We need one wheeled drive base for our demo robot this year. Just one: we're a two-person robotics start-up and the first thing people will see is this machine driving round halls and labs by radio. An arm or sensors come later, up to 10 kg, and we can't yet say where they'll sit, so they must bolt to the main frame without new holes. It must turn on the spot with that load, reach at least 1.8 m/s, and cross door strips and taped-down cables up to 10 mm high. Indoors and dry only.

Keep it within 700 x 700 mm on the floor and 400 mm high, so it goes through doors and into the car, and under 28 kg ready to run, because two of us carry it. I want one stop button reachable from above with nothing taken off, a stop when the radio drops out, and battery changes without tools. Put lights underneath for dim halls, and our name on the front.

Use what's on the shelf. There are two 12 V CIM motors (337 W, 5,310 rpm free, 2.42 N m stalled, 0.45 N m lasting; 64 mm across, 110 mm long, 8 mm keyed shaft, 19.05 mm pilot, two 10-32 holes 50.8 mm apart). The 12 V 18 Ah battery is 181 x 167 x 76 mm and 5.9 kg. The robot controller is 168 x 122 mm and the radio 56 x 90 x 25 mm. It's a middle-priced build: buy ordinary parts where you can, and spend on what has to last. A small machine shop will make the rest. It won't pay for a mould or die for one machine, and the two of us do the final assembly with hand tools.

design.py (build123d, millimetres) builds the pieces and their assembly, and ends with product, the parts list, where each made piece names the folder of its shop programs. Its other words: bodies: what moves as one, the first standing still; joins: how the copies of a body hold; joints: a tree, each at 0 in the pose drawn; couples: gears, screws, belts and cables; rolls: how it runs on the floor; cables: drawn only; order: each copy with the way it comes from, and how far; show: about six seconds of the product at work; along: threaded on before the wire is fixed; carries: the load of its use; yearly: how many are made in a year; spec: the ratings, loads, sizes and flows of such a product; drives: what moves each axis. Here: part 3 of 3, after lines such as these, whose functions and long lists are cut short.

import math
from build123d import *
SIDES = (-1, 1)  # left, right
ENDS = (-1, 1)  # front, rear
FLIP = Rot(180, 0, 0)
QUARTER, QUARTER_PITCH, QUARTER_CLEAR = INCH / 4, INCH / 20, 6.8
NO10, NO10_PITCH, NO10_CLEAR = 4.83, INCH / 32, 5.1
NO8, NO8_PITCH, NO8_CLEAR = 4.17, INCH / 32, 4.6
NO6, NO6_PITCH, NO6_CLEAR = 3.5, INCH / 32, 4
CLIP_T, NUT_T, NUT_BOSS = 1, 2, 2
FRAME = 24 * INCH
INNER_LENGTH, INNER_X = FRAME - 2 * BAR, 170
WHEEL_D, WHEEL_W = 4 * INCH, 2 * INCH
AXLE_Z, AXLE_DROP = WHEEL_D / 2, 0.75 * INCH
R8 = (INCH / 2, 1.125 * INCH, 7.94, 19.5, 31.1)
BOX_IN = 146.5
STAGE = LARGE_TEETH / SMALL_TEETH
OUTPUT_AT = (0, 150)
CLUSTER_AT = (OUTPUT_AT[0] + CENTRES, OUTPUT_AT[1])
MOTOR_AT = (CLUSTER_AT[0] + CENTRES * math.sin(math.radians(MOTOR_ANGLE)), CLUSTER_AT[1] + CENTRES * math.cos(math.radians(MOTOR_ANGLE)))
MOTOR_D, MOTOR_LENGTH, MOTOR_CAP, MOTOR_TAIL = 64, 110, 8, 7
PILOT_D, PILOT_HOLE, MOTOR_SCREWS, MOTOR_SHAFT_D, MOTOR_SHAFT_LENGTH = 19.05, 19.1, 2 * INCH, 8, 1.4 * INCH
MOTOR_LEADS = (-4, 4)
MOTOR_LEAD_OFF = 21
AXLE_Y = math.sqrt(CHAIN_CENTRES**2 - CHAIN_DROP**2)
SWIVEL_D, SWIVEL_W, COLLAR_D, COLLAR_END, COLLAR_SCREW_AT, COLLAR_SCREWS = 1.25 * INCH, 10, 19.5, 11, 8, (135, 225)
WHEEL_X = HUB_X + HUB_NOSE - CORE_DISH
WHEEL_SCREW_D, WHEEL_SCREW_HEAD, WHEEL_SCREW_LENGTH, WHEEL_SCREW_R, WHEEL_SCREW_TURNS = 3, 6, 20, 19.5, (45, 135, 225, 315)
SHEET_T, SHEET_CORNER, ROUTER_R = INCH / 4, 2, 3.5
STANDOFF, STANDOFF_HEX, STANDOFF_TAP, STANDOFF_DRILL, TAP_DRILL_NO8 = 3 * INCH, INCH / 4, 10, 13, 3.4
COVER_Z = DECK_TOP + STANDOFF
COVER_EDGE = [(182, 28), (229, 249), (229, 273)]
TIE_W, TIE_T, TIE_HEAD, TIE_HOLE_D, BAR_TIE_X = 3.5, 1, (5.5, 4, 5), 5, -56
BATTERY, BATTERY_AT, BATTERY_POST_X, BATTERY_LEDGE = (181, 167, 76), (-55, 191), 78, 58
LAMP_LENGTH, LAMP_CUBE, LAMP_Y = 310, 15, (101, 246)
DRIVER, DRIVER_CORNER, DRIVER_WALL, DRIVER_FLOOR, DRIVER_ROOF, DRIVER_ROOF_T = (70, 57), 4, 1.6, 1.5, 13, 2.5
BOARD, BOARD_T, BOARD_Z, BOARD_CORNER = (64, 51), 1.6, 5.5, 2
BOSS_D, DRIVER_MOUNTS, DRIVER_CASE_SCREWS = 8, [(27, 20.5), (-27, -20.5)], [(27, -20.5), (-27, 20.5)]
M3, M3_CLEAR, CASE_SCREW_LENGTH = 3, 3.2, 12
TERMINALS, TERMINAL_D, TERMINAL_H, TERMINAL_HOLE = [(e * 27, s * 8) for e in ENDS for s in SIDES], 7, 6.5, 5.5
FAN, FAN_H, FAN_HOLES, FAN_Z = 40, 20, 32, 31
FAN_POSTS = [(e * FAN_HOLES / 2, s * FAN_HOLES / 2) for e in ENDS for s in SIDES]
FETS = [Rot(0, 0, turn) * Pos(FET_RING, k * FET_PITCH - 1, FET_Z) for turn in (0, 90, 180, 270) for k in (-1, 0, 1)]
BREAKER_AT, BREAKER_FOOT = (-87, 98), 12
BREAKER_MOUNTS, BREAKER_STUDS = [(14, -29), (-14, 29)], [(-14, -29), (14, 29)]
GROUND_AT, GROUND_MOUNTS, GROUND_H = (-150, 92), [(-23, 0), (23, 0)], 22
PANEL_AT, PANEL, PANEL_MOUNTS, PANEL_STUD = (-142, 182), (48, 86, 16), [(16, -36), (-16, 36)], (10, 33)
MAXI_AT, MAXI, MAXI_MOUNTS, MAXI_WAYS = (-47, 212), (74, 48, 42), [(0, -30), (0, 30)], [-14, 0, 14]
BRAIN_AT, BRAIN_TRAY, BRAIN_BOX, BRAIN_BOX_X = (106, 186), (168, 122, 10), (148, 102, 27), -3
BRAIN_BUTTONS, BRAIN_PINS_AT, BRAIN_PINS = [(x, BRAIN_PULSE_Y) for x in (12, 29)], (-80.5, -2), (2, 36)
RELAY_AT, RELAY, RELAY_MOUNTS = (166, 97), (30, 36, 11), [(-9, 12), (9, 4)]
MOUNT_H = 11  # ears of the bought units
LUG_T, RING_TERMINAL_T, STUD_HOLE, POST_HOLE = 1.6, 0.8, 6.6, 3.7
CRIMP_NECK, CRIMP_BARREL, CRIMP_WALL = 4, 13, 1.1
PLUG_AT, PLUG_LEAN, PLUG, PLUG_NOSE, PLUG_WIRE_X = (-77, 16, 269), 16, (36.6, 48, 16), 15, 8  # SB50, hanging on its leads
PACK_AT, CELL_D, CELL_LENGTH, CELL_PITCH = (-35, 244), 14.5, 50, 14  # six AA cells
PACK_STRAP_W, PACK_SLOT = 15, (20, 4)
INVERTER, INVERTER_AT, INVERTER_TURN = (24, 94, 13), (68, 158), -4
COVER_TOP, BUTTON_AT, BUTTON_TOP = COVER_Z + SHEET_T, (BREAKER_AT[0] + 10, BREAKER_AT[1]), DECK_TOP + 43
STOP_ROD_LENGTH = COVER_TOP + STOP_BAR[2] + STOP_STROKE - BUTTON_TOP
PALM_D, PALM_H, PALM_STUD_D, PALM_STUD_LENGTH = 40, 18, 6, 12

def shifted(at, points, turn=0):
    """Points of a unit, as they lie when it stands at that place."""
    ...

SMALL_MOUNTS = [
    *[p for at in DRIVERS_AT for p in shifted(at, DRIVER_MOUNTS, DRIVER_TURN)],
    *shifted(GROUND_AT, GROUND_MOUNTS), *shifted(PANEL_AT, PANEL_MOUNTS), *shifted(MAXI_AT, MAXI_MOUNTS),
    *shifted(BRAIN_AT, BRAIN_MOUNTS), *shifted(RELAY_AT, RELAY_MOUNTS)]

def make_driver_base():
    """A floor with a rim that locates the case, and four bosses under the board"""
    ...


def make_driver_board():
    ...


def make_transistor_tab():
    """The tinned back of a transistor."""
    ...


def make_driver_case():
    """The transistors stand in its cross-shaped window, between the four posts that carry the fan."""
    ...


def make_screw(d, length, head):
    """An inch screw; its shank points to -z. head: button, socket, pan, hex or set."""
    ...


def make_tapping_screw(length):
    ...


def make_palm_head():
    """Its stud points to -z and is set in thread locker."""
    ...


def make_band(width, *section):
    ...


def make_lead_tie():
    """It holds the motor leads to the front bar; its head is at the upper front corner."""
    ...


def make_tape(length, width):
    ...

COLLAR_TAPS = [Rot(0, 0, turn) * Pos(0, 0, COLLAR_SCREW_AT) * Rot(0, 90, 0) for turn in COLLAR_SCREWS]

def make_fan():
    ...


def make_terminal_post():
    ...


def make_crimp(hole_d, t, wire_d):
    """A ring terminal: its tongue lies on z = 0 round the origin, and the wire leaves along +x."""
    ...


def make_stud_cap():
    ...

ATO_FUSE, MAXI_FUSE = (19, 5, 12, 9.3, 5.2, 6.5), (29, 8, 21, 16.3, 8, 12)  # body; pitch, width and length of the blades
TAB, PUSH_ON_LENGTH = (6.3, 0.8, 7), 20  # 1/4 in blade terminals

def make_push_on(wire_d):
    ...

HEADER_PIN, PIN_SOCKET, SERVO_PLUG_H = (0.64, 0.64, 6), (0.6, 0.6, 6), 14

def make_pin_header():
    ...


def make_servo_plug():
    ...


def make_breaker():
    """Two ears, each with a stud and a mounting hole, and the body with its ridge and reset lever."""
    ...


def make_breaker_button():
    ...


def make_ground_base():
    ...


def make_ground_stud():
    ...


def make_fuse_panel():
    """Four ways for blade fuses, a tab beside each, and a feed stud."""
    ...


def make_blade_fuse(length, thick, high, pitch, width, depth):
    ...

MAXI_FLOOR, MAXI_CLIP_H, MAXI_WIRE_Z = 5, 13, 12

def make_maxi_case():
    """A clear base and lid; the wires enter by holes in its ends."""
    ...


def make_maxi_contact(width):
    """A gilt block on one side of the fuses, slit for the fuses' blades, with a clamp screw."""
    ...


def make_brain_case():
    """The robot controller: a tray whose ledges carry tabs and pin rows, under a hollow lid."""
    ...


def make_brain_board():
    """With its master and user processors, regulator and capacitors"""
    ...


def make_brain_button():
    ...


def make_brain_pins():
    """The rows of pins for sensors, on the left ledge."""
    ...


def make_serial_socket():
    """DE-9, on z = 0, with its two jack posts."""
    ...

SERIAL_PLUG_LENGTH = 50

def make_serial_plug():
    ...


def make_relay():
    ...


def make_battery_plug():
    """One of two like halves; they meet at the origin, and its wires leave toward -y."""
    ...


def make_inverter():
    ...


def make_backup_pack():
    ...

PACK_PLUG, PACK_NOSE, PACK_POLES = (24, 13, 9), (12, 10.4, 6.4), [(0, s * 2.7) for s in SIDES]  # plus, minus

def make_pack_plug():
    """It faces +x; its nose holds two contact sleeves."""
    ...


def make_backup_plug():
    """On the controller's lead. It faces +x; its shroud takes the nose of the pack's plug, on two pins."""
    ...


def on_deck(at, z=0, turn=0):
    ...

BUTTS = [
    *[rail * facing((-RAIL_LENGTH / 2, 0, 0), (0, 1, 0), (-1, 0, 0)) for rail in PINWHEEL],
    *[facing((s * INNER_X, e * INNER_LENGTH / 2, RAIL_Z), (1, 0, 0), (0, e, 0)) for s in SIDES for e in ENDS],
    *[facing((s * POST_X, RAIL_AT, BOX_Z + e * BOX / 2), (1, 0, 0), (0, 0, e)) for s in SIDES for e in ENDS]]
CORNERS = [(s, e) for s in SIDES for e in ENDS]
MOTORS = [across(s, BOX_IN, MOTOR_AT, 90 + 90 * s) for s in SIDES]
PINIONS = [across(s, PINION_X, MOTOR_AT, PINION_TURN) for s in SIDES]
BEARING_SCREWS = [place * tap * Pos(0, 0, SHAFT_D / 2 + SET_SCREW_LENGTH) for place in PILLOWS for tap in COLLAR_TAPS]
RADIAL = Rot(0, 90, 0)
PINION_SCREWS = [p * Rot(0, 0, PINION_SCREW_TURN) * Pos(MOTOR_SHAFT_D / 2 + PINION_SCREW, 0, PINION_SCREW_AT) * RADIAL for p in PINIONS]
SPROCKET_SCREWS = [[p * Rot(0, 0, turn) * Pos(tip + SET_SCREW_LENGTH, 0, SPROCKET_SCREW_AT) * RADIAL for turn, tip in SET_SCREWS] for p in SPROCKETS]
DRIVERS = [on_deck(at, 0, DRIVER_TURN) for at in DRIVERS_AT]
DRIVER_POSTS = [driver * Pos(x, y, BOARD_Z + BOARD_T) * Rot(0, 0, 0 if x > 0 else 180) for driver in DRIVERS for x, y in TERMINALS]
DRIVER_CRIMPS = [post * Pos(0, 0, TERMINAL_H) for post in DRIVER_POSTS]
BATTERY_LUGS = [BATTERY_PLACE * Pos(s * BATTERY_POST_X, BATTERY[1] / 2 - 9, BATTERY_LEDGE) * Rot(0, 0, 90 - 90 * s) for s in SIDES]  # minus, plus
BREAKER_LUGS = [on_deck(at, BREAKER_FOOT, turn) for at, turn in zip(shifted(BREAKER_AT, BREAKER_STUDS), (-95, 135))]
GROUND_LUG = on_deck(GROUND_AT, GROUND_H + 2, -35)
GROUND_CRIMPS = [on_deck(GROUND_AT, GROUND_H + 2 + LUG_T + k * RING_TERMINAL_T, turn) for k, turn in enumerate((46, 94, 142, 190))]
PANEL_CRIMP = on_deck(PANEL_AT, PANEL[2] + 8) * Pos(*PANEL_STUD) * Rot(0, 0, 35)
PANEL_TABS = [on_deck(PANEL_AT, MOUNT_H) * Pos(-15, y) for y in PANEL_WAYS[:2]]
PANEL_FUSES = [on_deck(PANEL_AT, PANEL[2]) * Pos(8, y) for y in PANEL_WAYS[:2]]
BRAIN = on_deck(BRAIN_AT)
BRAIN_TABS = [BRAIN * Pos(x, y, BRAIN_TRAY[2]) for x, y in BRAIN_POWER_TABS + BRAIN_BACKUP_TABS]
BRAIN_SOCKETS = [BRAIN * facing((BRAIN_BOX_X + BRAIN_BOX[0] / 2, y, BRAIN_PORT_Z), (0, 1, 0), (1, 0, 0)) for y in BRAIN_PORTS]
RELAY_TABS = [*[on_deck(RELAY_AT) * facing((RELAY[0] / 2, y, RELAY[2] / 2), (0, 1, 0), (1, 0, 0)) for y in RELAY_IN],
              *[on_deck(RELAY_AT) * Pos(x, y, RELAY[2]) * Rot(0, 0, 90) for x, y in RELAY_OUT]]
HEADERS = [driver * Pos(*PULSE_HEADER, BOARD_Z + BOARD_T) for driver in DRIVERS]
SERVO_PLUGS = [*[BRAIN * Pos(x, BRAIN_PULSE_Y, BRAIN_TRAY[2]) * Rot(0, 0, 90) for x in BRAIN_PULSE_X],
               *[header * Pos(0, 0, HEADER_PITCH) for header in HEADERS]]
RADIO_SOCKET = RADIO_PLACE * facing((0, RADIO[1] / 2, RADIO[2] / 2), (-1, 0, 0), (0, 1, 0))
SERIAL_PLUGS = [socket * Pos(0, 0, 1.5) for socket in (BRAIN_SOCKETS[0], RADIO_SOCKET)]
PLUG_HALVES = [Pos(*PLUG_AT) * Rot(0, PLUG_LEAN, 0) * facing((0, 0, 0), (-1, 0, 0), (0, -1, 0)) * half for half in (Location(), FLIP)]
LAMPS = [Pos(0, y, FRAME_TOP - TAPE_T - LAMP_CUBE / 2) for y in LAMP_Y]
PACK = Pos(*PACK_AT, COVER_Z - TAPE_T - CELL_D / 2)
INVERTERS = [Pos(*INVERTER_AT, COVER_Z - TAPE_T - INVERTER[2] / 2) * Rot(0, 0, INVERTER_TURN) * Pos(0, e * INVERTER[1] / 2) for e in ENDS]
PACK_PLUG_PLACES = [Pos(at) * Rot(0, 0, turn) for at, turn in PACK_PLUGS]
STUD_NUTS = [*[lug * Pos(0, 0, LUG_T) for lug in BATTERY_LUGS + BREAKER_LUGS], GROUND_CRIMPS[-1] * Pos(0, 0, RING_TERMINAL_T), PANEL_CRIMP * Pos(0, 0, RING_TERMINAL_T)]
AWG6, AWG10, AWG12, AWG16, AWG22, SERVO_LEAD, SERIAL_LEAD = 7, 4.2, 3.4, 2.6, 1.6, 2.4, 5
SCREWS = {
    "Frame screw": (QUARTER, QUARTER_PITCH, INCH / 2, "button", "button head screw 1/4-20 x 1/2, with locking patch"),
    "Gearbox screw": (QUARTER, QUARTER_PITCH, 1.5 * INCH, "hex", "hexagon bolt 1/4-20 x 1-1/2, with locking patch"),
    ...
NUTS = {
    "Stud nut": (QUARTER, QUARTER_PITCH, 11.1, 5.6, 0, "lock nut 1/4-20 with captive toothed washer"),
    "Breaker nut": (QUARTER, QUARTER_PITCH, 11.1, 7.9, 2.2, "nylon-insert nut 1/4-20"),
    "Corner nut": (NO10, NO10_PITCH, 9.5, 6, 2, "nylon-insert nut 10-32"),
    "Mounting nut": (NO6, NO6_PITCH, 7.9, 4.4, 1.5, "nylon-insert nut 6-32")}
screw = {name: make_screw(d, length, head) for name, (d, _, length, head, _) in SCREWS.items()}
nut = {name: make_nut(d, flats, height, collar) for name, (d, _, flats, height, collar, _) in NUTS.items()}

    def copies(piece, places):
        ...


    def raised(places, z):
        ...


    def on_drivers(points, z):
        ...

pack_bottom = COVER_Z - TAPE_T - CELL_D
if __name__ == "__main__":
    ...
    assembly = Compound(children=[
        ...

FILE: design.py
        Pos(*BUTTON_AT, BUTTON_TOP + STOP_ROD_LENGTH) * make_palm_head(),  # Palm head-1
        *copies(make_driver_base(), DRIVERS),  # Driver base
        *copies(make_driver_board(), raised(DRIVERS, BOARD_Z)),  # Driver board
        *copies(make_driver_case(), DRIVERS),  # Driver case
        *copies(make_transistor_tab(), [driver * fet for driver in DRIVERS for fet in FETS]),  # Transistor tab
        *copies(make_screw(M3, CASE_SCREW_LENGTH, "socket"), on_drivers(DRIVER_CASE_SCREWS, DRIVER_ROOF)),  # Case screw
        *copies(make_fan(), raised(DRIVERS, FAN_Z)),  # Fan
        *copies(make_tapping_screw(32), on_drivers(FAN_POSTS, FAN_Z + FAN_H)),  # Fan screw
        *copies(make_terminal_post(), DRIVER_POSTS),  # Terminal post
        *copies(make_pin_header(), HEADERS),  # Pin header
        *copies(make_crimp(POST_HOLE, RING_TERMINAL_T, AWG10), DRIVER_CRIMPS),  # Ring terminal
        *copies(screw["Terminal screw"], raised(DRIVER_CRIMPS, RING_TERMINAL_T)),  # Terminal screw
        *copies(screw["Mounting screw"], [on_deck(at, DRIVER_ROOF if k < 4 else MOUNT_H) for k, at in enumerate(SMALL_MOUNTS)]),  # Mounting screw
        *copies(nut["Mounting nut"], [on_deck(at, -SHEET_T) * FLIP for at in SMALL_MOUNTS]),  # Mounting nut
        on_deck(BREAKER_AT) * make_breaker(),  # Main breaker-1
        on_deck(BREAKER_AT, 38) * Pos(10, 0) * make_breaker_button(),  # Breaker button-1
        *copies(screw["Breaker screw"], [on_deck(at, BREAKER_FOOT) for at in shifted(BREAKER_AT, BREAKER_MOUNTS)]),  # Breaker screw
        *copies(nut["Breaker nut"], [on_deck(at, -SHEET_T) * FLIP for at in shifted(BREAKER_AT, BREAKER_MOUNTS)]),  # Breaker nut
        *copies(nut["Stud nut"], STUD_NUTS),  # Stud nut
        *copies(make_stud_cap(), STUD_NUTS[:4]),  # Stud cap
        *copies(make_crimp(STUD_HOLE, LUG_T, AWG6), [BATTERY_LUGS[1], *BREAKER_LUGS]),  # Red lug
        *copies(make_crimp(STUD_HOLE, LUG_T, AWG6), [BATTERY_LUGS[0], GROUND_LUG]),  # Black lug
        on_deck(GROUND_AT) * make_ground_base(),  # Ground post-1
        on_deck(GROUND_AT, GROUND_H) * make_ground_stud(),  # Ground stud-1
        *copies(make_crimp(STUD_HOLE, RING_TERMINAL_T, AWG10), [*GROUND_CRIMPS[:3], PANEL_CRIMP]),  # Stud terminal
        GROUND_CRIMPS[3] * make_crimp(STUD_HOLE, RING_TERMINAL_T, AWG16),  # Lamp terminal-1
        on_deck(PANEL_AT) * make_fuse_panel(),  # Fuse panel-1
        PANEL_FUSES[0] * make_blade_fuse(*ATO_FUSE),  # Controller fuse-1
        PANEL_FUSES[1] * make_blade_fuse(*ATO_FUSE),  # Lamp fuse-1
        on_deck(MAXI_AT) * make_maxi_case(),  # Fuse block case-1
        on_deck(MAXI_AT, MAXI_FLOOR, 180) * make_maxi_contact(40),  # Fuse block feed-1
        *copies(make_maxi_contact(11), [on_deck(MAXI_AT, MAXI_FLOOR) * Pos(0, y) for y in MAXI_WAYS]),  # Fuse block way
        *copies(make_blade_fuse(*MAXI_FUSE), [on_deck(MAXI_AT, MAXI_FLOOR + MAXI_CLIP_H) * Pos(0, y) for y in MAXI_WAYS]),  # Fuse block fuse
        BRAIN * make_brain_case(),  # Controller case-1
        BRAIN * Pos(BRAIN_BOX_X, 0, 6) * make_brain_board(),  # Controller board-1
        *copies(make_serial_socket(), BRAIN_SOCKETS),  # Controller socket
        *copies(make_brain_button(), [BRAIN * Pos(*at, BRAIN_TRAY[2]) for at in BRAIN_BUTTONS]),  # Controller button
        BRAIN * Pos(*BRAIN_PINS_AT, BRAIN_TRAY[2]) * make_brain_pins(),  # Controller pins-1
        *copies(make_serial_plug(), SERIAL_PLUGS),  # Serial plug
        *copies(make_servo_plug(), SERVO_PLUGS),  # Servo plug
        on_deck(RELAY_AT) * make_relay(),  # Lamp relay-1
        *copies(make_push_on(AWG12), PANEL_TABS[:1] + BRAIN_TABS[:2]),  # Yellow terminal
        *copies(make_push_on(AWG16), BRAIN_TABS[2:] + RELAY_TABS + PANEL_TABS[1:]),  # Red terminal
        PLUG_HALVES[0] * make_battery_plug(),  # Supply plug-1
        PLUG_HALVES[1] * make_battery_plug(),  # Battery plug-1
        Pos(BAR_TIE_X, 0, 0) * make_lead_tie(),  # Lead tie-1
        PACK * make_backup_pack(),  # Backup pack-1
        PACK * Pos(5, -10, CELL_D / 2) * make_tape(66, 28),  # Pack tape-1
        Pos(PACK_AT[0], 0, 0) * make_band(PACK_STRAP_W, PACK_AT[1] - CELL_LENGTH / 2, COVER_EDGE[-1][1], pack_bottom, COVER_Z + SHEET_T, TIE_T),  # Pack strap-1
        PACK_PLUG_PLACES[0] * make_pack_plug(),  # Pack plug-1
        PACK_PLUG_PLACES[1] * make_backup_plug(),  # Backup plug-1
        *copies(make_inverter(), INVERTERS),  # Inverter
        *copies(make_tape(15, 80), raised(INVERTERS, INVERTER[2] / 2)),  # Inverter tape
    ])


# ---------------------------------------------------------------- product


def named(piece, *numbers):
    return [f"{piece}-{n}" for n in numbers]


def span(piece, first, last):
    return named(piece, *range(first, last + 1))


def made(name, material, finish, **more):
    return {name: {"folder": name.lower().replace(" ", "_"), "material": material, "finish": finish, **more}}


def bought(name, material, finish, grams=None, **more):
    return {"bought": name, "material": material, "finish": finish, **({"grams": grams} if grams else {}), **more}


def thread(male, d, pitch, start, end):
    return {"male": male, "d": d, "pitch": pitch, "from": list(start), "to": list(end)}


def studs(places, foot, tip):
    return [thread(True, QUARTER, QUARTER_PITCH, (x, y, foot), (x, y, tip)) for x, y in places]


def put(*what, way=(0, 0, 1), travel=40, **more):
    return {"put": [name for item in what for name in ([item] if isinstance(item, str) else item)], "from": list(way), "travel": travel, **more}


def along_path(what, *moves):
    return {"put": what, "path": [list(move) for move in moves]}


def wound(*what):
    return [{"put": [name], "in_place": "wound"} for name in what]


def group(name, first, *steps):
    return {"group": name, "steps": [{"put": first}, *steps]}


def axis_of(place, sign=1):
    return [round(sign * v, 6) for v in Plane(place).z_dir]


def bar_steps(butts):
    """The end fasteners of one bar."""
    return [put(f"{piece}-{n}", way=axis_of(BUTTS[n - 1]), travel=20) for n in butts for piece in ("End clip", "Frame screw")]


def rings(bearing, n):
    return [f"{bearing} bearing outer-{n}", f"{bearing} bearing inner-{n}"]


def floor_nuts(n):
    return span("Clinch nut", 4 * n - 1, 4 * n + 2)


def gearbox_steps(n, s):
    """It is built up on its motor plate, lying on the bench, and goes onto the rail as a closed unit."""
    out, back, inner, outer, four = (s, 0, 0), (-s, 0, 0), 2 * n - 1, 2 * n, (4 * n - 3, 4 * n)
    return [
        group(f"wall {n}", [f"Gearbox wall-{n}"], put(f"Roof plug-{n}"), along_path([f"Clinch nut-{n}"], (0, 0, -10), (s * 40, 0, 0)), along_path(floor_nuts(n), (0, 0, 10), (s * 40, 0, 0))),
        group(f"cluster {n}", [f"Cluster shaft-{n}"], put(f"Cluster gear-{n}", way=back), put(f"Small gear-{n}", way=out)),
        group(f"output {n}", [f"Output shaft-{n}"], put(f"Output gear-{n}", way=back, travel=80), put(f"Retaining ring-{n}", way=(0, 0, -1), travel=25)),
        group(f"lid {n}", [f"Output plate-{n}"], put(rings("Chain", n), way=back), put(rings("Cluster", outer), way=back)),
        group(f"gearbox {n}", [f"Motor plate-{n}"],
              put(rings("Output", n), way=out), put(rings("Cluster", inner), way=out), put(named("Dowel pin", inner, outer), way=out, travel=50),
              put([f"Motor {p}-{n}" for p in ("cap", "can", "tail", "rotor")], way=back),
              put(named("Motor screw", inner, outer), way=out, travel=50),
              along_path([f"Pinion key-{n}"], [4 * v for v in axis_of(PINIONS[n - 1] * RADIAL)], (s * 40, 0, 0)),
              put(f"Pinion-{n}", way=out),
              along_path([f"Pinion set screw-{n}"], [5 * v for v in axis_of(PINION_SCREWS[n - 1])], (s * 30, 0, 0)),
              put(f"@wall {n}", way=out, travel=50), put(f"@cluster {n}", way=out, travel=50), put(f"@output {n}", way=out, travel=50), put(f"@lid {n}", way=out, travel=60),
              put(span("Corner bolt", *four), way=out, travel=100), put(span("Corner nut", *four), way=back, travel=130)),
        put(f"@gearbox {n}", travel=180),
        put(span("Washer", 4 * n + 15, 4 * n + 18), way=(0, 0, -1)), put(span("Gearbox screw", *four), way=(0, 0, -1), travel=60)]


def sprocket_steps(n, way):
    return [put(f"Sprocket key-{n}", travel=60), put(f"Sprocket-{n}", way=way, travel=130),
            *[put(f"Sprocket set screw-{2 * n - 1 + k}", way=axis_of(place), travel=60) for k, place in enumerate(SPROCKET_SCREWS[n - 1])]]


def axle_steps(n, s, e):
    """The bearings are locked to the axle last, when they have swivelled into line."""
    out, back, inner, outer, four = (s, 0, 0), (-s, 0, 0), 2 * n - 1, 2 * n, (4 * n - 3, 4 * n)
    long_spacer = [put(f"Long spacer-{n}", way=back, travel=90)]
    sprocket = [put(f"Short spacer-{n + 4}", way=back, travel=90), *sprocket_steps(n + 4, back)]
    return [
        group(f"wheel {n}", [f"Wheel core-{n}", f"Wheel tread-{n}"], put(f"Wheel hub-{n}", way=out, travel=70), put(span("Wheel screw", *four), way=out)),
        group(f"axle {n}", [f"Axle-{n}"], put(f"Wheel key-{n}", travel=15), put(f"@wheel {n}", way=out, travel=100),
              *(long_spacer + sprocket if e < 0 else sprocket + long_spacer),
              put(f"Pillow block-{inner}", rings("Axle", inner), way=back, travel=60), put(f"Pillow block-{outer}", rings("Axle", outer), way=out, travel=60)),
        put(f"@axle {n}", way=(0, 0, -1), travel=60),
        put(span("Washer", *four), way=(0, 0, -1), travel=80),
        put(span("Block bolt", *four), way=(0, 0, -1), travel=80),
        *[put(f"Bearing set screw-{k}", way=axis_of(BEARING_SCREWS[k - 1]), travel=50) for k in range(4 * n - 3, 4 * n + 1)],
        put(f"Short spacer-{n}", way=out, travel=150), *sprocket_steps(n, out)]


def driver_steps(n):
    four = (4 * n - 3, 4 * n)
    unit = [*[f"{piece}-{n}" for piece in ("Driver base", "Driver board", "Driver case", "Pin header")],
            *span("Transistor tab", 12 * n - 11, 12 * n), *span("Terminal post", *four), *span("Case screw", 2 * n - 1, 2 * n)]
    return [group(f"driver {n}", unit, put(f"Servo plug-{n + 3}"), put(f"Fan-{n}"), put(span("Fan screw", *four), travel=60),
                  put(span("Ring terminal", *four), travel=60), put(span("Terminal screw", *four), travel=60))]


BELOW, TO_LEFT, TO_RIGHT, FORWARD, BACKWARD = (0, 0, -1), (-1, 0, 0), (1, 0, 0), (0, -1, 0), (0, 1, 0)
ORDER = [
    group("front rail", ["Front rail-1"], put(named("Slide nut", 23, 24), way=TO_RIGHT, travel=480), *bar_steps([1])),
    {"put": ["@front rail"]},
    group("left rail", ["Side rail-1"], put(named("Slide nut", 3, 4, 7, 8), way=BACKWARD, travel=600), *bar_steps([4])),
    put("@left rail", way=BACKWARD, travel=60),
    *[step for n, k in ((1, 0), (2, 8)) for step in (
        group(f"inner rail {n}", [f"Inner rail-{n}"], put(named("Slide nut", k + 1, k + 2, k + 5, k + 6), way=BACKWARD, travel=600),
              put(span("Spare nut", 4 * n - 3, 4 * n), way=FORWARD, travel=260),
              put(named("Slide nut", 15 + 2 * n, 16 + 2 * n), way=BACKWARD, travel=220), *bar_steps([3 + 2 * n, 4 + 2 * n])),
        put(f"@inner rail {n}", way=TO_RIGHT, travel=520))],
    group("rear rail", ["Rear rail-1"], *bar_steps([3])),
    group("rear corner", ["Side rail-2"], put(named("Slide nut", 11, 12, 15, 16), way=BACKWARD, travel=600), *bar_steps([2]), put("@rear rail", way=BACKWARD, travel=60)),
    put("@rear corner", way=TO_RIGHT, travel=640),
    *[step for n in (2, 1) for step in (group(f"post {n}", [f"Post-{n}"], *bar_steps([7 + 2 * n, 8 + 2 * n])), put(f"@post {n}", way=TO_LEFT, travel=580))],
    group("rear bar", ["Rear bar-1"], put(named("Slide nut", 21, 22), way=TO_RIGHT, travel=480)),
    put("@rear bar", way=TO_RIGHT, travel=580),
    *[step for n, s in enumerate(SIDES, 1) for step in gearbox_steps(n, s)],
    *[step for n, (s, e) in enumerate(CORNERS, 1) for step in axle_steps(n, s, e)],
    *wound(*span("Chain", 1, 4)),
    group("floor", ["Battery floor-1"], put("Grommet-1"), put(span("Battery cleat", 1, 2)), put(span("Cleat screw", 1, 4), way=BELOW),
          put(span("Lamp tape", 1, 4), way=BELOW), put(span("Lamp", 1, 2), way=BELOW),
          put("Radio tape-1"), put("Radio case-1", "Radio board-1", "Radio socket-1"), put("Serial plug-2", way=axis_of(RADIO_SOCKET), travel=120),
          put("Battery-1", travel=90), *wound("Battery strap-1"), put("Red lug-1", "Black lug-1"), put(named("Stud nut", 1, 2)), put(span("Stud cap", 1, 2))),
    along_path(["@floor"], (0, 0, 20), (0, 260, 0)),
    along_path(span("Frame screw", 13, 16), (0, 0, 200)),
    put("Front bar-1"),
    *driver_steps(1), *driver_steps(2),

    group("deck", ["Deck-1"], put(span("Grommet", 2, 3)), put(span("Wire clip", 1, 2), way=BELOW), put("@driver 1", travel=70), put("@driver 2", travel=70),
          put("Main breaker-1", "Breaker button-1", travel=70), put("Ground post-1", "Ground stud-1", travel=70), put("Fuse panel-1", travel=70),
          put("Fuse block case-1", "Fuse block feed-1", span("Fuse block way", 1, 3), span("Fuse block fuse", 1, 3), travel=70),
          put("Controller case-1", "Controller board-1", span("Controller socket", 1, 3), span("Controller button", 1, 2), "Controller pins-1", travel=70), put("Lamp relay-1", travel=70),
          put(span("Mounting screw", 1, len(SMALL_MOUNTS)), span("Breaker screw", 1, 2), travel=90),
          put(span("Mounting nut", 1, len(SMALL_MOUNTS)), span("Breaker nut", 1, 2), way=BELOW),
          put(named("Red lug", 2, 3), "Black lug-2", travel=70), *[put(name, travel=70) for name in (*span("Stud terminal", 1, 4), "Lamp terminal-1")],
          put(span("Stud nut", 3, 6), travel=70), put(span("Stud cap", 3, 4), travel=70),
          put("Controller fuse-1", "Lamp fuse-1", span("Servo plug", 1, 3), span("Yellow terminal", 1, 3), named("Red terminal", 1, 2, 5, 6, 7), travel=70),
          put(named("Red terminal", 3, 4), "Serial plug-1", way=TO_RIGHT, travel=80),
          put("Backup plug-1"), put(span("Standoff", 1, 4), travel=90), put(span("Standoff screw", 1, 4), way=BELOW)),
    put("@deck", travel=60),
    put(named("Washer", 17, 18), named("Frame screw", 17, 18), travel=120), put(span("Deck bolt", 1, 2), travel=140), *wound("Lead tie-1"),
    group("cover", ["Cover-1"], put("Pack tape-1", span("Inverter tape", 1, 2), way=BELOW), put("Backup pack-1", span("Inverter", 1, 2), way=BELOW),
          *wound("Pack strap-1"), put("Pack plug-1", way=BELOW),
          put("Stop bridge-1"), put(span("Cleat screw", 5, 6), way=BELOW), put("Stop rod-1", way=BELOW), put("Palm head-1")),
    put("@cover"), put(span("Standoff screw", 5, 8)),
    put("Nameplate-1", way=FORWARD), put(span("Nameplate screw", 1, 2), way=FORWARD),
    put("Supply plug-1", travel=150), put("Battery plug-1", way=Plane(PLUG_HALVES[0]).y_dir, travel=20)]

SIDE_NAMES, END_NAMES = {-1: "left", 1: "right"}, {-1: "front", 1: "rear"}
BODIES, JOINTS, COUPLES, JOINS = {"frame": []}, [], [], []


def add_shaft(name, x, at, copies):
    BODIES[name] = copies
    JOINTS.append({"name": name, "type": "hinge", "on": "frame", "moves": name, "at": [x, *at], "axis": [1, 0, 0]})


for n, s in enumerate(SIDES, 1):
    side, two = SIDE_NAMES[s], (2 * n - 1, 2 * n)
    add_shaft(f"{side} drive", s * INNER_X, OUTPUT_AT, [
        f"Output shaft-{n}", f"Output gear-{n}", f"Retaining ring-{n}", f"Output bearing inner-{n}", f"Chain bearing inner-{n}",
        *[c for piece in ("Sprocket", "Sprocket key", "Short spacer") for c in named(piece, *two)], *span("Sprocket set screw", 4 * n - 3, 4 * n)])
    add_shaft(f"{side} cluster", s * INNER_X, CLUSTER_AT, [f"Cluster shaft-{n}", f"Cluster gear-{n}", f"Small gear-{n}", *named("Cluster bearing inner", *two)])
    add_shaft(f"{side} rotor", s * BOX_IN, MOTOR_AT, [f"Motor rotor-{n}", f"Pinion-{n}", f"Pinion key-{n}", f"Pinion set screw-{n}"])
    COUPLES += [{"follows": f"{side} cluster", "drive": f"{side} drive", "ratio": -STAGE, "between": [f"Small gear-{n}", f"Output gear-{n}"]},
                {"follows": f"{side} rotor", "drive": f"{side} cluster", "ratio": -STAGE, "between": [f"Pinion-{n}", f"Cluster gear-{n}"]}]
    JOINS += [*[[nut, f"Gearbox wall-{n}", "press"] for nut in (f"Clinch nut-{n}", *floor_nuts(n))],  # pressed until the wall's metal flows into the shank's undercut
              *[[pin, f"Motor plate-{n}", "press"] for pin in named("Dowel pin", *two)],
              [f"Roof plug-{n}", f"Gearbox wall-{n}", "press"],
              [f"Retaining ring-{n}", f"Output shaft-{n}", "snap"],
              [f"Inverter tape-{n}", "Cover-1", "glue"], [f"Inverter-{n}", f"Inverter tape-{n}", "glue"],
              *[[f"{bearing} bearing outer-{k}", f"{plate} plate-{n}", "press"] for bearing, k, plate in (
                  ("Output", n, "Motor"), ("Chain", n, "Output"), ("Cluster", two[0], "Motor"), ("Cluster", two[1], "Output"))],
              *[[nut, f"Inner rail-{n}", "rests"] for nut in span("Spare nut", 4 * n - 3, 4 * n)],
              *[[tape, held, "glue"] for tape in named("Lamp tape", *two) for held in (f"Lamp-{n}", "Battery floor-1")],
              [f"Servo plug-{n + 3}", f"Pin header-{n}", "press"]]
WHEEL_JOINTS = [f"{SIDE_NAMES[s]} {END_NAMES[e]} wheel" for s, e in CORNERS]
for n, ((s, e), name) in enumerate(zip(CORNERS, WHEEL_JOINTS), 1):
    add_shaft(name, s * (WHEEL_X + WHEEL_W / 2), (e * AXLE_Y, AXLE_Z), [
        *[f"{piece}-{n}" for piece in ("Axle", "Wheel hub", "Wheel core", "Wheel tread", "Wheel key", "Long spacer")],
        *[f"{piece}-{n + 4}" for piece in ("Sprocket", "Sprocket key", "Short spacer")],
        *named("Sprocket set screw", 2 * n + 7, 2 * n + 8), *named("Axle bearing inner", 2 * n - 1, 2 * n),
        *[c for piece in ("Bearing set screw", "Wheel screw") for c in span(piece, 4 * n - 3, 4 * n)]])
    COUPLES.append({"follows": name, "drive": f"{SIDE_NAMES[s]} drive", "between": [f"Sprocket-{n}", f"Sprocket-{n + 4}"], "belt": f"Chain-{n}"})
    JOINS.append([f"Wheel hub-{n}", f"Wheel core-{n}", "press"])
JOINS += [
    ["Stop rod-1", "Breaker button-1", "rests"],
    ["Grommet-1", "Battery floor-1", "snap"], *[[c, "Deck-1", "snap"] for c in span("Grommet", 2, 3)], *[[c, "Deck-1", "glue"] for c in span("Wire clip", 1, 2)],
    *[[f"Stud cap-{n}", f"Stud nut-{n}", "press"] for n in range(1, 5)],
    # The straps close by hook and loop, and the pads that hold radio, pack and lamps part the same way
    ["Battery strap-1", "Battery-1", "tie"], ["Pack strap-1", "Cover-1", "tie"],
    ["Radio tape-1", "Battery floor-1", "glue"], ["Radio case-1", "Radio tape-1", "glue"], ["Pack tape-1", "Cover-1", "glue"], ["Backup pack-1", "Pack tape-1", "glue"],
    # Plugs, push-on terminals and fuses are held by their sprung contacts, and pull off by hand
    ["Serial plug-1", "Controller socket-1", "press"], ["Serial plug-2", "Radio socket-1", "press"],
    *[[c, "Fuse panel-1", "press"] for c in ("Yellow terminal-1", "Red terminal-7", "Controller fuse-1", "Lamp fuse-1")],
    *[[c, "Controller case-1", "press"] for c in named("Yellow terminal", 2, 3) + named("Red terminal", 1, 2) + span("Servo plug", 1, 3)],
    *[[c, "Fuse block feed-1", "press"] for c in span("Fuse block fuse", 1, 3)],
    *[[c, "Lamp relay-1", "press"] for c in span("Red terminal", 3, 6)]]


def mouth(place, point, way):
    """Where a wire leaves a part, and its direction there."""
    at = (place * Pos(point)).position
    return at, (place * Pos(Vector(point) + Vector(way))).position - at


def crimp_mouth(place, hole_d=STUD_HOLE, wire_d=AWG10):
    return mouth(place, (hole_d + CRIMP_NECK + CRIMP_BARREL - 1, 0, wire_d / 2 + CRIMP_WALL), (1, 0, 0))


def top_mouth(place, height):
    return mouth(place, (0, 0, height), (0, 0, 1))


def lead(d, finish, start, end, *via):
    """A wire from one mouth to another, by way of some points."""
    points = [start[0], *map(Vector, via), end[0]]
    ways = [start[1], *[(b - a).normalized() + (c - b).normalized() for a, b, c in zip(points, points[1:], points[2:])], -end[1]]
    return {"d": d, "finish": finish, "through": [["frame", [round(v, 2) for v in p], [round(v, 3) for v in w.normalized()]] for p, w in zip(points, ways)]}


RED, DARK, WHITE, BLUE = "#e0463c rubber", "black rubber", "white rubber", "#3d6fd0 rubber"
battery_minus, battery_plus, breaker_in, breaker_out, ground_in = [crimp_mouth(p, wire_d=AWG6) for p in (*BATTERY_LUGS, *BREAKER_LUGS, GROUND_LUG)]
plug_minus, plug_plus, mate_minus, mate_plus = [mouth(p, (s * PLUG_WIRE_X, PLUG_NOSE / 2 - PLUG[1] + 6, 0), (0, -1, 0)) for p in PLUG_HALVES for s in (1, -1)]
block_in = mouth(on_deck(MAXI_AT), (2 - MAXI[0] / 2, MAXI_WAYS[0], MAXI_WIRE_Z), (-1, 0, 0))
block_out = [mouth(on_deck(MAXI_AT), (MAXI[0] / 2 - 2, y, MAXI_WIRE_Z), (1, 0, 0)) for y in MAXI_WAYS]
ground = [*[crimp_mouth(p) for p in GROUND_CRIMPS[:3]], crimp_mouth(GROUND_CRIMPS[3], wire_d=AWG16)]
driver = [crimp_mouth(p, POST_HOLE) for p in DRIVER_CRIMPS]  # for each controller: minus, plus, motor plus, motor minus
motor = [mouth(p, (x, MOTOR_LEAD_OFF, 2 - MOTOR_LENGTH), (0, 0, -1)) for p in MOTORS for x in MOTOR_LEADS]
panel, brain, relay = [[top_mouth(p, PUSH_ON_LENGTH - 1) for p in tabs] for tabs in (PANEL_TABS, BRAIN_TABS, RELAY_TABS)]
relay_signal = mouth(on_deck(RELAY_AT), (6, RELAY[1] / 2, RELAY[2] / 2), (0, 1, 0))
servo = [top_mouth(p, SERVO_PLUG_H) for p in SERVO_PLUGS]
serial = [top_mouth(p, SERIAL_PLUG_LENGTH) for p in SERIAL_PLUGS]
fan = [mouth(p, (-FAN / 2, s * 1.5, FAN_Z + 4), (-1, 0, 0)) for p in DRIVERS for s in SIDES]
pack = [mouth(PACK, (2.5 * CELL_PITCH + CELL_D / 2, 14 + 2 * s, 0), (1, 0, 0)) for s in SIDES]
pack_plug = [mouth(p, (-PACK_PLUG[0] / 2, y, 0), (-1, 0, 0)) for p in PACK_PLUG_PLACES for _, y in PACK_POLES]
inverter_in = [mouth(p, (INVERTER[0] / 2, -30 + 2 * s, 0), (1, 0, 0)) for p in INVERTERS for s in SIDES]
inverter_out = [mouth(p, (-INVERTER[0] / 2, -e * 34 + 1.5 * s, 0), (-1, 0, 0)) for p, e in zip(INVERTERS, ENDS) for s in SIDES]
lamp = [mouth(p, (LAMP_LENGTH / 2 - LAMP_CUBE + 2.5, -LAMP_CUBE / 2, 1.5 * s), (0, -1, 0)) for p in LAMPS for s in SIDES]

# Supply: one rail of 12 V from the battery (18 Ah), through its plug and the 120 A main breaker, whose red button stops the robot. The frame carries no current.
#   6 AWG: battery, plug, breaker, fuse block; return from the ground post.
#   10 AWG, 40 A fuses: fuse block to each speed controller, and from there to its motor (27 A lasting, 133 A at stall); to the fuse panel.
#   12 AWG, 20 A fuse: fuse panel to the robot controller (1 A).
#   16 AWG, 5 A fuse: fuse panel to the lamp relay (0.7 A), which feeds the two inverters in 22 AWG; the lamps' own leads are high-voltage wire.
#   Each fan (0.1 A) is crimped in with its speed controller's supply leads. The 7.2 V pack backs up the robot controller once its plugs are joined.
# Signals: servo pulses from the robot controller to both speed controllers and the relay; a serial lead to the radio, which it also feeds.
# Each speed controller is sold, programmed and calibrated, to drive one CIM behind 40 A of protection: it takes the motor's starting current and works from 6 to 15 V.
# There are no brakes, encoders or sensors. The pulses stop when the radio link is lost; the speed controllers then switch off and, set to brake, short their motors.
CABLES = [
    lead(AWG6, RED, battery_plus, mate_plus, (76, 246, 173), (64, 209, 195), (0, 160, 203), (-60, 110, 198), (-88, 44, 184)),
    lead(AWG6, DARK, battery_minus, mate_minus, (-185, 247, 171), (-175, 203, 190), (-122, 115, 203), (-109, 44, 190)),
    lead(AWG6, RED, breaker_in, plug_plus, (-112, 19, 285), (-111, 13, 325), (-89, 13, 339), (-64, 15, 328)),
    lead(AWG6, DARK, ground_in, plug_minus, (-120, 66, 287), (-115, 42, 297), (-107, 24, 315), (-94, 18, 327), (-78, 18, 323)),
    lead(AWG6, RED, breaker_out, block_in, (-106, 163, 269), (-107, 180, 268), (-98, 193, 267)),
    lead(AWG10, RED, block_out[0], driver[1], (6, 188, 272), (3, 168, 280), (-38, 150, 278), (-41, 129, 273)),
    lead(AWG10, RED, block_out[1], driver[5], (12, 205, 274), (16, 170, 282), (24, 132, 282), (48, 121, 273)),
    lead(AWG10, RED, block_out[2], crimp_mouth(PANEL_CRIMP), (8, 242, 268), (-4, 265, 272), (-80, 250, 278)),
    lead(AWG10, DARK, ground[0], driver[0], (-115, 126, 291), (-80, 130, 294), (-55, 114, 277)),
    lead(AWG10, DARK, ground[1], driver[4], (-141, 137, 292), (-80, 142, 296), (-20, 132, 284), (30, 118, 272)),
    lead(AWG10, RED, driver[2], motor[0], (53, 32, 264), (40, 20, 249), (-7, 26, 246), (-56, 32, 243), (-88, 29, 234), (-95, 38, 205), (-73, 48, 179), (-34, 50, 158), (-12, 50, 128)),
    lead(AWG10, DARK, driver[3], motor[1], (67, 42, 269), (52, 16, 251), (0, 21, 241), (-56, 32, 238), (-83, 29, 226), (-90, 41, 204), (-70, 53, 180), (-32, 55, 164), (-16, 54, 135)),
    lead(AWG10, RED, driver[6], motor[2], (146, 30, 262), (129, 20, 240), (100, 22, 228), (55, 25, 229), (10, 24, 236), (-25, 27, 232), (-57, 32, 227), (-76, 30, 206), (-85, 33, 180), (-76, 40, 155), (-40, 42, 149), (5, 47, 127)),
    lead(AWG10, DARK, driver[7], motor[3], (154, 42, 271), (136, 21, 261), (80, 29, 244), (10, 31, 233), (-56, 32, 233), (-85, 27, 214), (-96, 36, 180), (-80, 45, 153), (-36, 46, 144), (6, 46, 118)),
    lead(AWG12, RED, panel[0], brain[0], (-162, 179, 303), (-162, 228, 284), (-154, 247, 262), (-148, 247, 244), (-128, 243, 234), (46, 218, 243), (74, 214, 243), (150, 201, 243), (212, 184, 242), (227, 198, 270), (214, 218, 307), (192, 230, 308)),
    lead(AWG12, DARK, ground[2], brain[1], (-182, 140, 278), (-176, 228, 281), (-155, 250, 264), (-149, 253, 242), (-130, 251, 230), (46, 222, 243), (74, 218, 243), (150, 208, 242), (214, 193, 242), (228, 205, 270), (214, 225, 304), (194, 237, 307)),
    lead(AWG16, RED, panel[1], relay[0], (-154, 190, 299), (-150, 230, 280), (-150, 248, 262), (-146, 250, 245), (-127, 238, 240), (-30, 150, 240), (57, 127, 243), (81, 114, 243), (150, 74, 236), (202, 67, 237), (214, 77, 249)),
    lead(AWG16, DARK, ground[3], relay[1], (-191, 105, 280), (-184, 231, 281), (-152, 253, 264), (-146, 253, 243), (-124, 251, 232), (-25, 152, 231), (59, 130, 244), (83, 117, 243), (150, 94, 239), (202, 82, 232), (217, 89, 247)),
    lead(SERVO_LEAD, WHITE, servo[0], servo[3], (34, 128, 291), (-10, 126, 292), (-30, 95, 296), (-23, 76, 290)),
    lead(SERVO_LEAD, WHITE, servo[1], servo[4], (38, 125, 294), (-16, 130, 291), (-46, 105, 283), (-40, 73, 263), (18, 36, 259), (55, 44, 280), (68, 66, 290)),
    lead(SERVO_LEAD, WHITE, servo[2], relay_signal, (138, 125, 293), (162, 131, 288), (170, 127, 269)),
    lead(SERIAL_LEAD, DARK, serial[0], serial[1], (256, 152, 252), (245, 162, 215), (190, 205, 165), (185, 260, 136), (169, 268, 122)),
    lead(AWG22, DARK, fan[0], driver[0], (-30, 105, 288), (-41, 108, 280)),
    lead(AWG22, RED, fan[1], driver[1], (-28, 108, 289), (-36, 116, 279)),
    lead(AWG22, DARK, fan[2], driver[4], (62, 104, 289), (51, 108, 280)),
    lead(AWG22, RED, fan[3], driver[5], (64, 108, 288), (57, 116, 279)),
    lead(AWG22, RED, pack[0], pack_plug[0], (30, 248, 318), (58, 222, 311)),
    lead(AWG22, DARK, pack[1], pack_plug[1], (32, 253, 318), (62, 227, 311)),
    lead(AWG22, RED, brain[2], pack_plug[2], (158, 250, 308), (145, 271, 320)),
    lead(AWG22, DARK, brain[3], pack_plug[3], (169, 247, 306), (148, 264, 319)),
    lead(AWG22, RED, relay[2], inverter_in[0], (148, 86, 304), (110, 80, 320)),
    lead(AWG22, BLUE, relay[3], inverter_in[1], (154, 90, 308), (110, 88, 323)),
    lead(AWG22, RED, relay[2], inverter_in[2], (150, 97, 303), (110, 150, 319)),
    lead(AWG22, BLUE, relay[3], inverter_in[3], (158, 100, 304), (112, 156, 321)),
    lead(AWG22, WHITE, inverter_out[0], lamp[0], (20, 146, 308), (4, 148, 262), (4, 149, 240), (-20, 104, 205), (-28, 95, 125), (10, 93, 106), (90, 86, 104), (128, 78, 90)),
    lead(AWG22, WHITE, inverter_out[1], lamp[1], (20, 150, 310), (8, 148, 262), (8, 148, 241), (-17, 106, 205), (-24, 99, 128), (12, 101, 106), (90, 92, 106), (128, 82, 93)),
    lead(AWG22, WHITE, inverter_out[2], lamp[2], (22, 164, 308), (4, 152, 262), (4, 152, 241), (45, 184, 180), (66, 221, 106), (68, 222, 90), (88, 222, 80), (132, 222, 84)),
    lead(AWG22, WHITE, inverter_out[3], lamp[3], (22, 168, 310), (8, 152, 262), (8, 152, 241), (48, 184, 180), (70, 221, 106), (72, 223, 90), (88, 224, 80), (132, 226, 88)),
]

RATIO, EFFICIENCY = STAGE**2, 0.9
MOTOR_FREE_RPM, MOTOR_STALL, MOTOR_RATED = 5310, 2.42, 0.45  # N m at 133 A and at 27 A
STALL_TORQUE = round(MOTOR_STALL * RATIO * EFFICIENCY, 1)
CIM = "CIM brushed DC motor 12 V 337 W"
CONTROLLER, MODEM, FUSE_BLOCK = "robot controller 12 V 1 A", "radio modem 900 MHz", "Maxi fuse block, 3 x 40 A"
VICTOR = "Victor 884 speed controller 12 V, 40 A lasting, for one CIM motor"
PILLOW_BLOCK = "pressed-steel pillow block with self-aligning ball bearing, 1/2 in bore"
ANODISED, STEEL, ZINC, BLACK, TINTED = "aluminium", "steel", "zinc steel", "black plastic", "#5a4a38 clear"
BARS = ("Front rail", "Rear rail", "Side rail", "Inner rail", "Post", "Front bar", "Rear bar")
DARK_SCREWS = ("Frame screw", "Nameplate screw", "Motor screw", "Cleat screw", "Sprocket set screw", "Bearing set screw")

product = {
    "name": "Skid-steer drive base",
    "yearly": 1,
    "pieces": {
        **{k: v for name in BARS for k, v in made(name, "aluminium 6063-T6", ANODISED).items()},
        **{k: v for name in ("Gearbox wall", "Motor plate", "Output plate", "Wheel hub", "Battery cleat", "Stop bridge") for k, v in made(name, "aluminium 6061-T6", "aluminium").items()},
        **{k: v for name in ("Pinion", "Small gear", "Cluster gear", "Output gear") for k, v in made(name, "case-hardening steel 16MnCr5", STEEL).items()},
        **made("Cluster shaft", "alloy steel 42CrMo4", STEEL), **made("Output shaft", "alloy steel 42CrMo4", STEEL),
        **made("Sprocket", "steel C45", STEEL), **made("Axle", "steel C45", STEEL),
        **made("Short spacer", "acetal (POM)", "white plastic"), **made("Long spacer", "acetal (POM)", "white plastic"),
        **made("Stop rod", "acetal (POM)", "white plastic"),
        **made("Deck", "PC", TINTED), **made("Cover", "PC", TINTED), **made("Battery floor", "PC", TINTED),
        **made("Nameplate", "ABS", "#3d2a30 plastic"),
        **{name: bought(sold, "steel", "blackened steel" if name in DARK_SCREWS else ZINC, threads=[thread(True, d, pitch, (0, 0, 0), (0, 0, -length))])
           for name, (d, pitch, length, _, sold) in SCREWS.items()},
        **{name: bought(sold, "steel", ZINC, threads=[thread(False, d, pitch, (0, 0, height), (0, 0, 0))]) for name, (d, pitch, _, height, _, sold) in NUTS.items()},
        **{name: bought("slide-in T-nut 1/4-20", "steel", "blackened steel", threads=[thread(False, QUARTER, QUARTER_PITCH, (0, 0, 0), (0, 0, -NUT_T - NUT_BOSS))]) for name in ("Slide nut", "Spare nut")},
        "Clinch nut": bought("self-clinching nut 1/4-20", "steel", ZINC, threads=[thread(False, QUARTER, QUARTER_PITCH, (0, 0, -1.4), (0, 0, 4.3))]),
        "End clip": bought("wing washer of a T-slot end fastener", "steel", ZINC),
        "Washer": bought("flat washer 1/4 in", "steel", ZINC),
        "Dowel pin": bought("dowel pin 1/4 x 1-1/2 in", "steel", STEEL),
        "Roof plug": bought("press-in plug for an 8.7 mm hole", "PA6", BLACK),
        "Standoff": bought("hexagon standoff 1/4 x 3 in, 8-32", "aluminium", "aluminium",
                           threads=[thread(False, NO8, NO8_PITCH, (0, 0, end), (0, 0, abs(end - STANDOFF_TAP))) for end in (0, STANDOFF)]),
        "Wheel screw": bought("countersunk thread-forming screw for plastics 3 x 20", "steel", ZINC,
                              threads=[thread(True, WHEEL_SCREW_D, -1.35, (0, 0, (WHEEL_SCREW_D - WHEEL_SCREW_HEAD) / 2), (0, 0, -WHEEL_SCREW_LENGTH))]),
        "Fan screw": {"bought": "TAPPING 2.9x32", "finish": "blackened steel"},
        "Pinion set screw": {"bought": "ISO4026 M3x3"}, "Retaining ring": {"bought": "DIN6799 12"},
        "Pinion key": bought("parallel key 2 x 2 x 16", "steel", STEEL),
        "Sprocket key": bought("square key 1/8 in, 14 long", "steel", STEEL), "Wheel key": bought("square key 1/8 in, 38 long", "steel", STEEL),
        **{f"{shaft} bearing {ring}": bought(sold, "steel", STEEL, grams * share) for shaft, sold, grams in (
            ("Output", "flanged ball bearing FR8ZZ", 24), ("Chain", "ball bearing 16005-2RS", 55), ("Cluster", "flanged ball bearing FR6ZZ", 12)) for ring, share in (("outer", 0.7), ("inner", 0.3))},
        "Pillow block": bought(PILLOW_BLOCK, "steel", ZINC, 80), "Axle bearing outer": bought(PILLOW_BLOCK, "steel", STEEL, 22),
        "Axle bearing inner": bought(PILLOW_BLOCK, "steel", STEEL, 18, threads=[
            thread(False, NO8, NO8_PITCH, *[(tap * Pos(0, 0, d / 2)).position for d in (COLLAR_D, R8[0])]) for tap in COLLAR_TAPS]),
        "Motor cap": bought(CIM, "aluminium", "aluminium", 75, threads=[thread(False, NO10, NO10_PITCH, (0, e * MOTOR_SCREWS / 2, 0), (0, e * MOTOR_SCREWS / 2, -9)) for e in ENDS]),
        "Motor can": bought(CIM, "steel", "black paint", 640), "Motor tail": bought(CIM, "aluminium", "aluminium", 85), "Motor rotor": bought(CIM, "steel", STEEL, 470),
        "Chain": bought("roller chain ANSI 35, 62 links with master link", "steel", "#77705f steel", 195),
        "Wheel core": bought("castor wheel 4 x 2 in", "PP", "#e4e1d6 plastic", 85), "Wheel tread": bought("castor wheel 4 x 2 in", "TPE", "#6f7378 rubber", 245),
        "Battery": bought("sealed lead battery 12 V 18 Ah", "ABS", "#222224 plastic", 5900, threads=studs([(s * BATTERY_POST_X, BATTERY[1] / 2 - 9) for s in SIDES], BATTERY_LEDGE, BATTERY_LEDGE + 12)),
        "Battery strap": bought("hook-and-loop strap", "fabric", "black fabric", 20), "Pack strap": bought("hook-and-loop strap, narrow", "fabric", "#3f7fe0 fabric", 2),
        "Lead tie": bought("cable tie", "PA6", BLACK), "Lamp tape": bought("self-adhesive hook-and-loop pad", "foam", BLACK),
        "Radio tape": bought("self-adhesive hook-and-loop tape", "foam", BLACK), "Pack tape": bought("self-adhesive hook-and-loop tape, white", "foam", "white plastic"),
        "Inverter tape": bought("double-sided foam tape", "foam", "#d9d66e plastic"),
        "Lamp": bought("cold-cathode lamp 3 W in acrylic tube", "acrylic", "#c8504a plastic", 35),
        "Inverter": bought("cold-cathode inverter 12 V 4 W", "ABS", "#d9d66e plastic", 35),
        "Radio case": bought(MODEM, "ABS", BLACK, 95), "Radio board": bought(MODEM, "FR4", "green plastic", 40), "Radio socket": bought(MODEM, "steel", ZINC, 8),
        "Controller case": bought(CONTROLLER, "ABS", BLACK, 220), "Controller board": bought(CONTROLLER, "FR4", "green plastic", 110), "Controller socket": bought(CONTROLLER, "steel", ZINC, 8),
        "Controller button": bought(CONTROLLER, "steel", ZINC, 0.5), "Controller pins": bought(CONTROLLER, "brass", "gold", 3),
        "Serial plug": bought("moulded DE-9 plug", "PVC", BLACK, 20), "Servo plug": bought("three-pole servo plug", "PA6", BLACK),
        "Driver base": bought(VICTOR, "ABS", BLACK, 8), "Driver case": bought(VICTOR, "ABS", BLACK, 16), "Driver board": bought(VICTOR, "FR4", BLACK, 30),
        "Transistor tab": bought(VICTOR, "copper", "tin", 1.5), "Pin header": bought(VICTOR, "PA6", BLACK, 0.3), "Case screw": bought(VICTOR, "steel", ZINC, 1),
        "Fan": bought("fan 40 x 20, 12 V 1.2 W", "PBT-GF30", BLACK, 28),
        "Terminal post": bought(VICTOR, "brass", "nickel", 2, threads=[thread(False, NO6, NO6_PITCH, (0, 0, TERMINAL_H), (0, 0, -BOARD_T))]),
        "Ring terminal": bought("insulated ring terminal 10 AWG, no. 6", "copper", "yellow plastic", 2), "Stud terminal": bought("insulated ring terminal 12-10 AWG, 1/4 in", "copper", "yellow plastic", 2),
        "Lamp terminal": bought("insulated ring terminal 22-16 AWG, 1/4 in", "copper", "#d8505a plastic", 1),
        "Stud cap": bought("insulating cap for a 1/4 in stud", "rubber", "black rubber"), "Grommet": bought("grommet for a 16 mm hole in 1/4 in sheet", "rubber", "black rubber"),
        "Wire clip": bought("self-adhesive wire clip", "PA6", BLACK),
        "Red lug": bought("cable lug 6 AWG with red sleeve", "copper", "red plastic", 8), "Black lug": bought("cable lug 6 AWG with black sleeve", "copper", BLACK, 8),
        "Yellow terminal": bought("push-on terminal 6.3, 12-10 AWG", "brass", "yellow plastic", 1.5), "Red terminal": bought("push-on terminal 6.3, 22-16 AWG", "brass", "#d8505a plastic", 1),
        "Main breaker": bought("main breaker 120 A with stop button", "bakelite", BLACK, 120, threads=studs(BREAKER_STUDS, BREAKER_FOOT, BREAKER_FOOT + 13)),
        "Breaker button": bought("main breaker 120 A with stop button", "PA6", "red plastic", 1),
        "Palm head": bought("red mushroom knob 40 mm with M6 x 12 stud", "PA6", "red plastic", 20, threads=[thread(True, PALM_STUD_D, 1, (0, 0, 0), (0, 0, -PALM_STUD_LENGTH))]),
        "Ground post": bought("junction post 1/4-20", "PA6-GF30", BLACK, 30),
        "Ground stud": bought("junction post 1/4-20", "steel", ZINC, 10, threads=studs([(0, 0)], 2, 24)),
        "Fuse panel": bought("blade fuse panel, 4 ways", "PA6", BLACK, 75, threads=studs([PANEL_STUD], PANEL[2] + 8, PANEL[2] + 22)),
        "Controller fuse": bought("blade fuse 20 A", "PA6", "yellow plastic", 1.5), "Lamp fuse": bought("blade fuse 5 A", "PA6", "#c9a063 plastic", 1.5),
        "Fuse block case": bought(FUSE_BLOCK, "PC", "clear", 50), "Fuse block feed": bought(FUSE_BLOCK, "brass", "brass", 110),
        "Fuse block way": bought(FUSE_BLOCK, "brass", "brass", 30), "Fuse block fuse": bought(FUSE_BLOCK, "PA6", "#e8791c plastic", 6),
        "Lamp relay": bought("relay module 12 V 20 A", "ABS", BLACK, 30),
        "Supply plug": bought("connector SB50 on the robot's leads", "PC", "#e5322b plastic", 30), "Battery plug": bought("connector SB50 on the battery's leads", "PC", "#e5322b plastic", 30),
        "Backup pack": bought("NiCd pack 7.2 V 700 mAh", "PVC", "#3f7fd0 plastic", 140), "Pack plug": bought("keyed two-pole plug with contact sleeves", "PA6", "white plastic", 3),
        "Backup plug": bought("keyed two-pole plug with shroud and pins", "PA6", "white plastic", 3)},
    "bodies": BODIES,
    "joins": JOINS,
    "joints": JOINTS,
    "couples": COUPLES,
    "drives": [{"joint": f"{SIDE_NAMES[s]} drive", "by": [f"Motor can-{n}", f"Motor rotor-{n}"], "rated": round(MOTOR_RATED * RATIO * EFFICIENCY, 1),
                "peak": STALL_TORQUE, "speed": round(6 * MOTOR_FREE_RPM / RATIO)} for n, s in enumerate(SIDES, 1)],
    "rolls": {"along": [0, -1, 0], "wheels": [[name, f"Wheel tread-{n}"] for n, name in enumerate(WHEEL_JOINTS, 1)], "driven_by": WHEEL_JOINTS[0]},
    "cables": CABLES,
    "order": ORDER,
    "carries": [{"on": ["Inner rail-1", "Inner rail-2"], "newtons": 100}],
    "spec": {"size": [FRAME, FRAME, BUTTON_TOP + STOP_ROD_LENGTH + PALM_H], "grams": 23300, "volts": 12,
             "loads": [{"joint": f"{side} drive", "newton_metres": STALL_TORQUE} for side in SIDE_NAMES.values()]},
    "show": [{"move": {"left drive": turn, "right drive": turn}, "seconds": seconds} for turn, seconds in ((540, 2), (-360, 2.5), (0, 1.5))]}
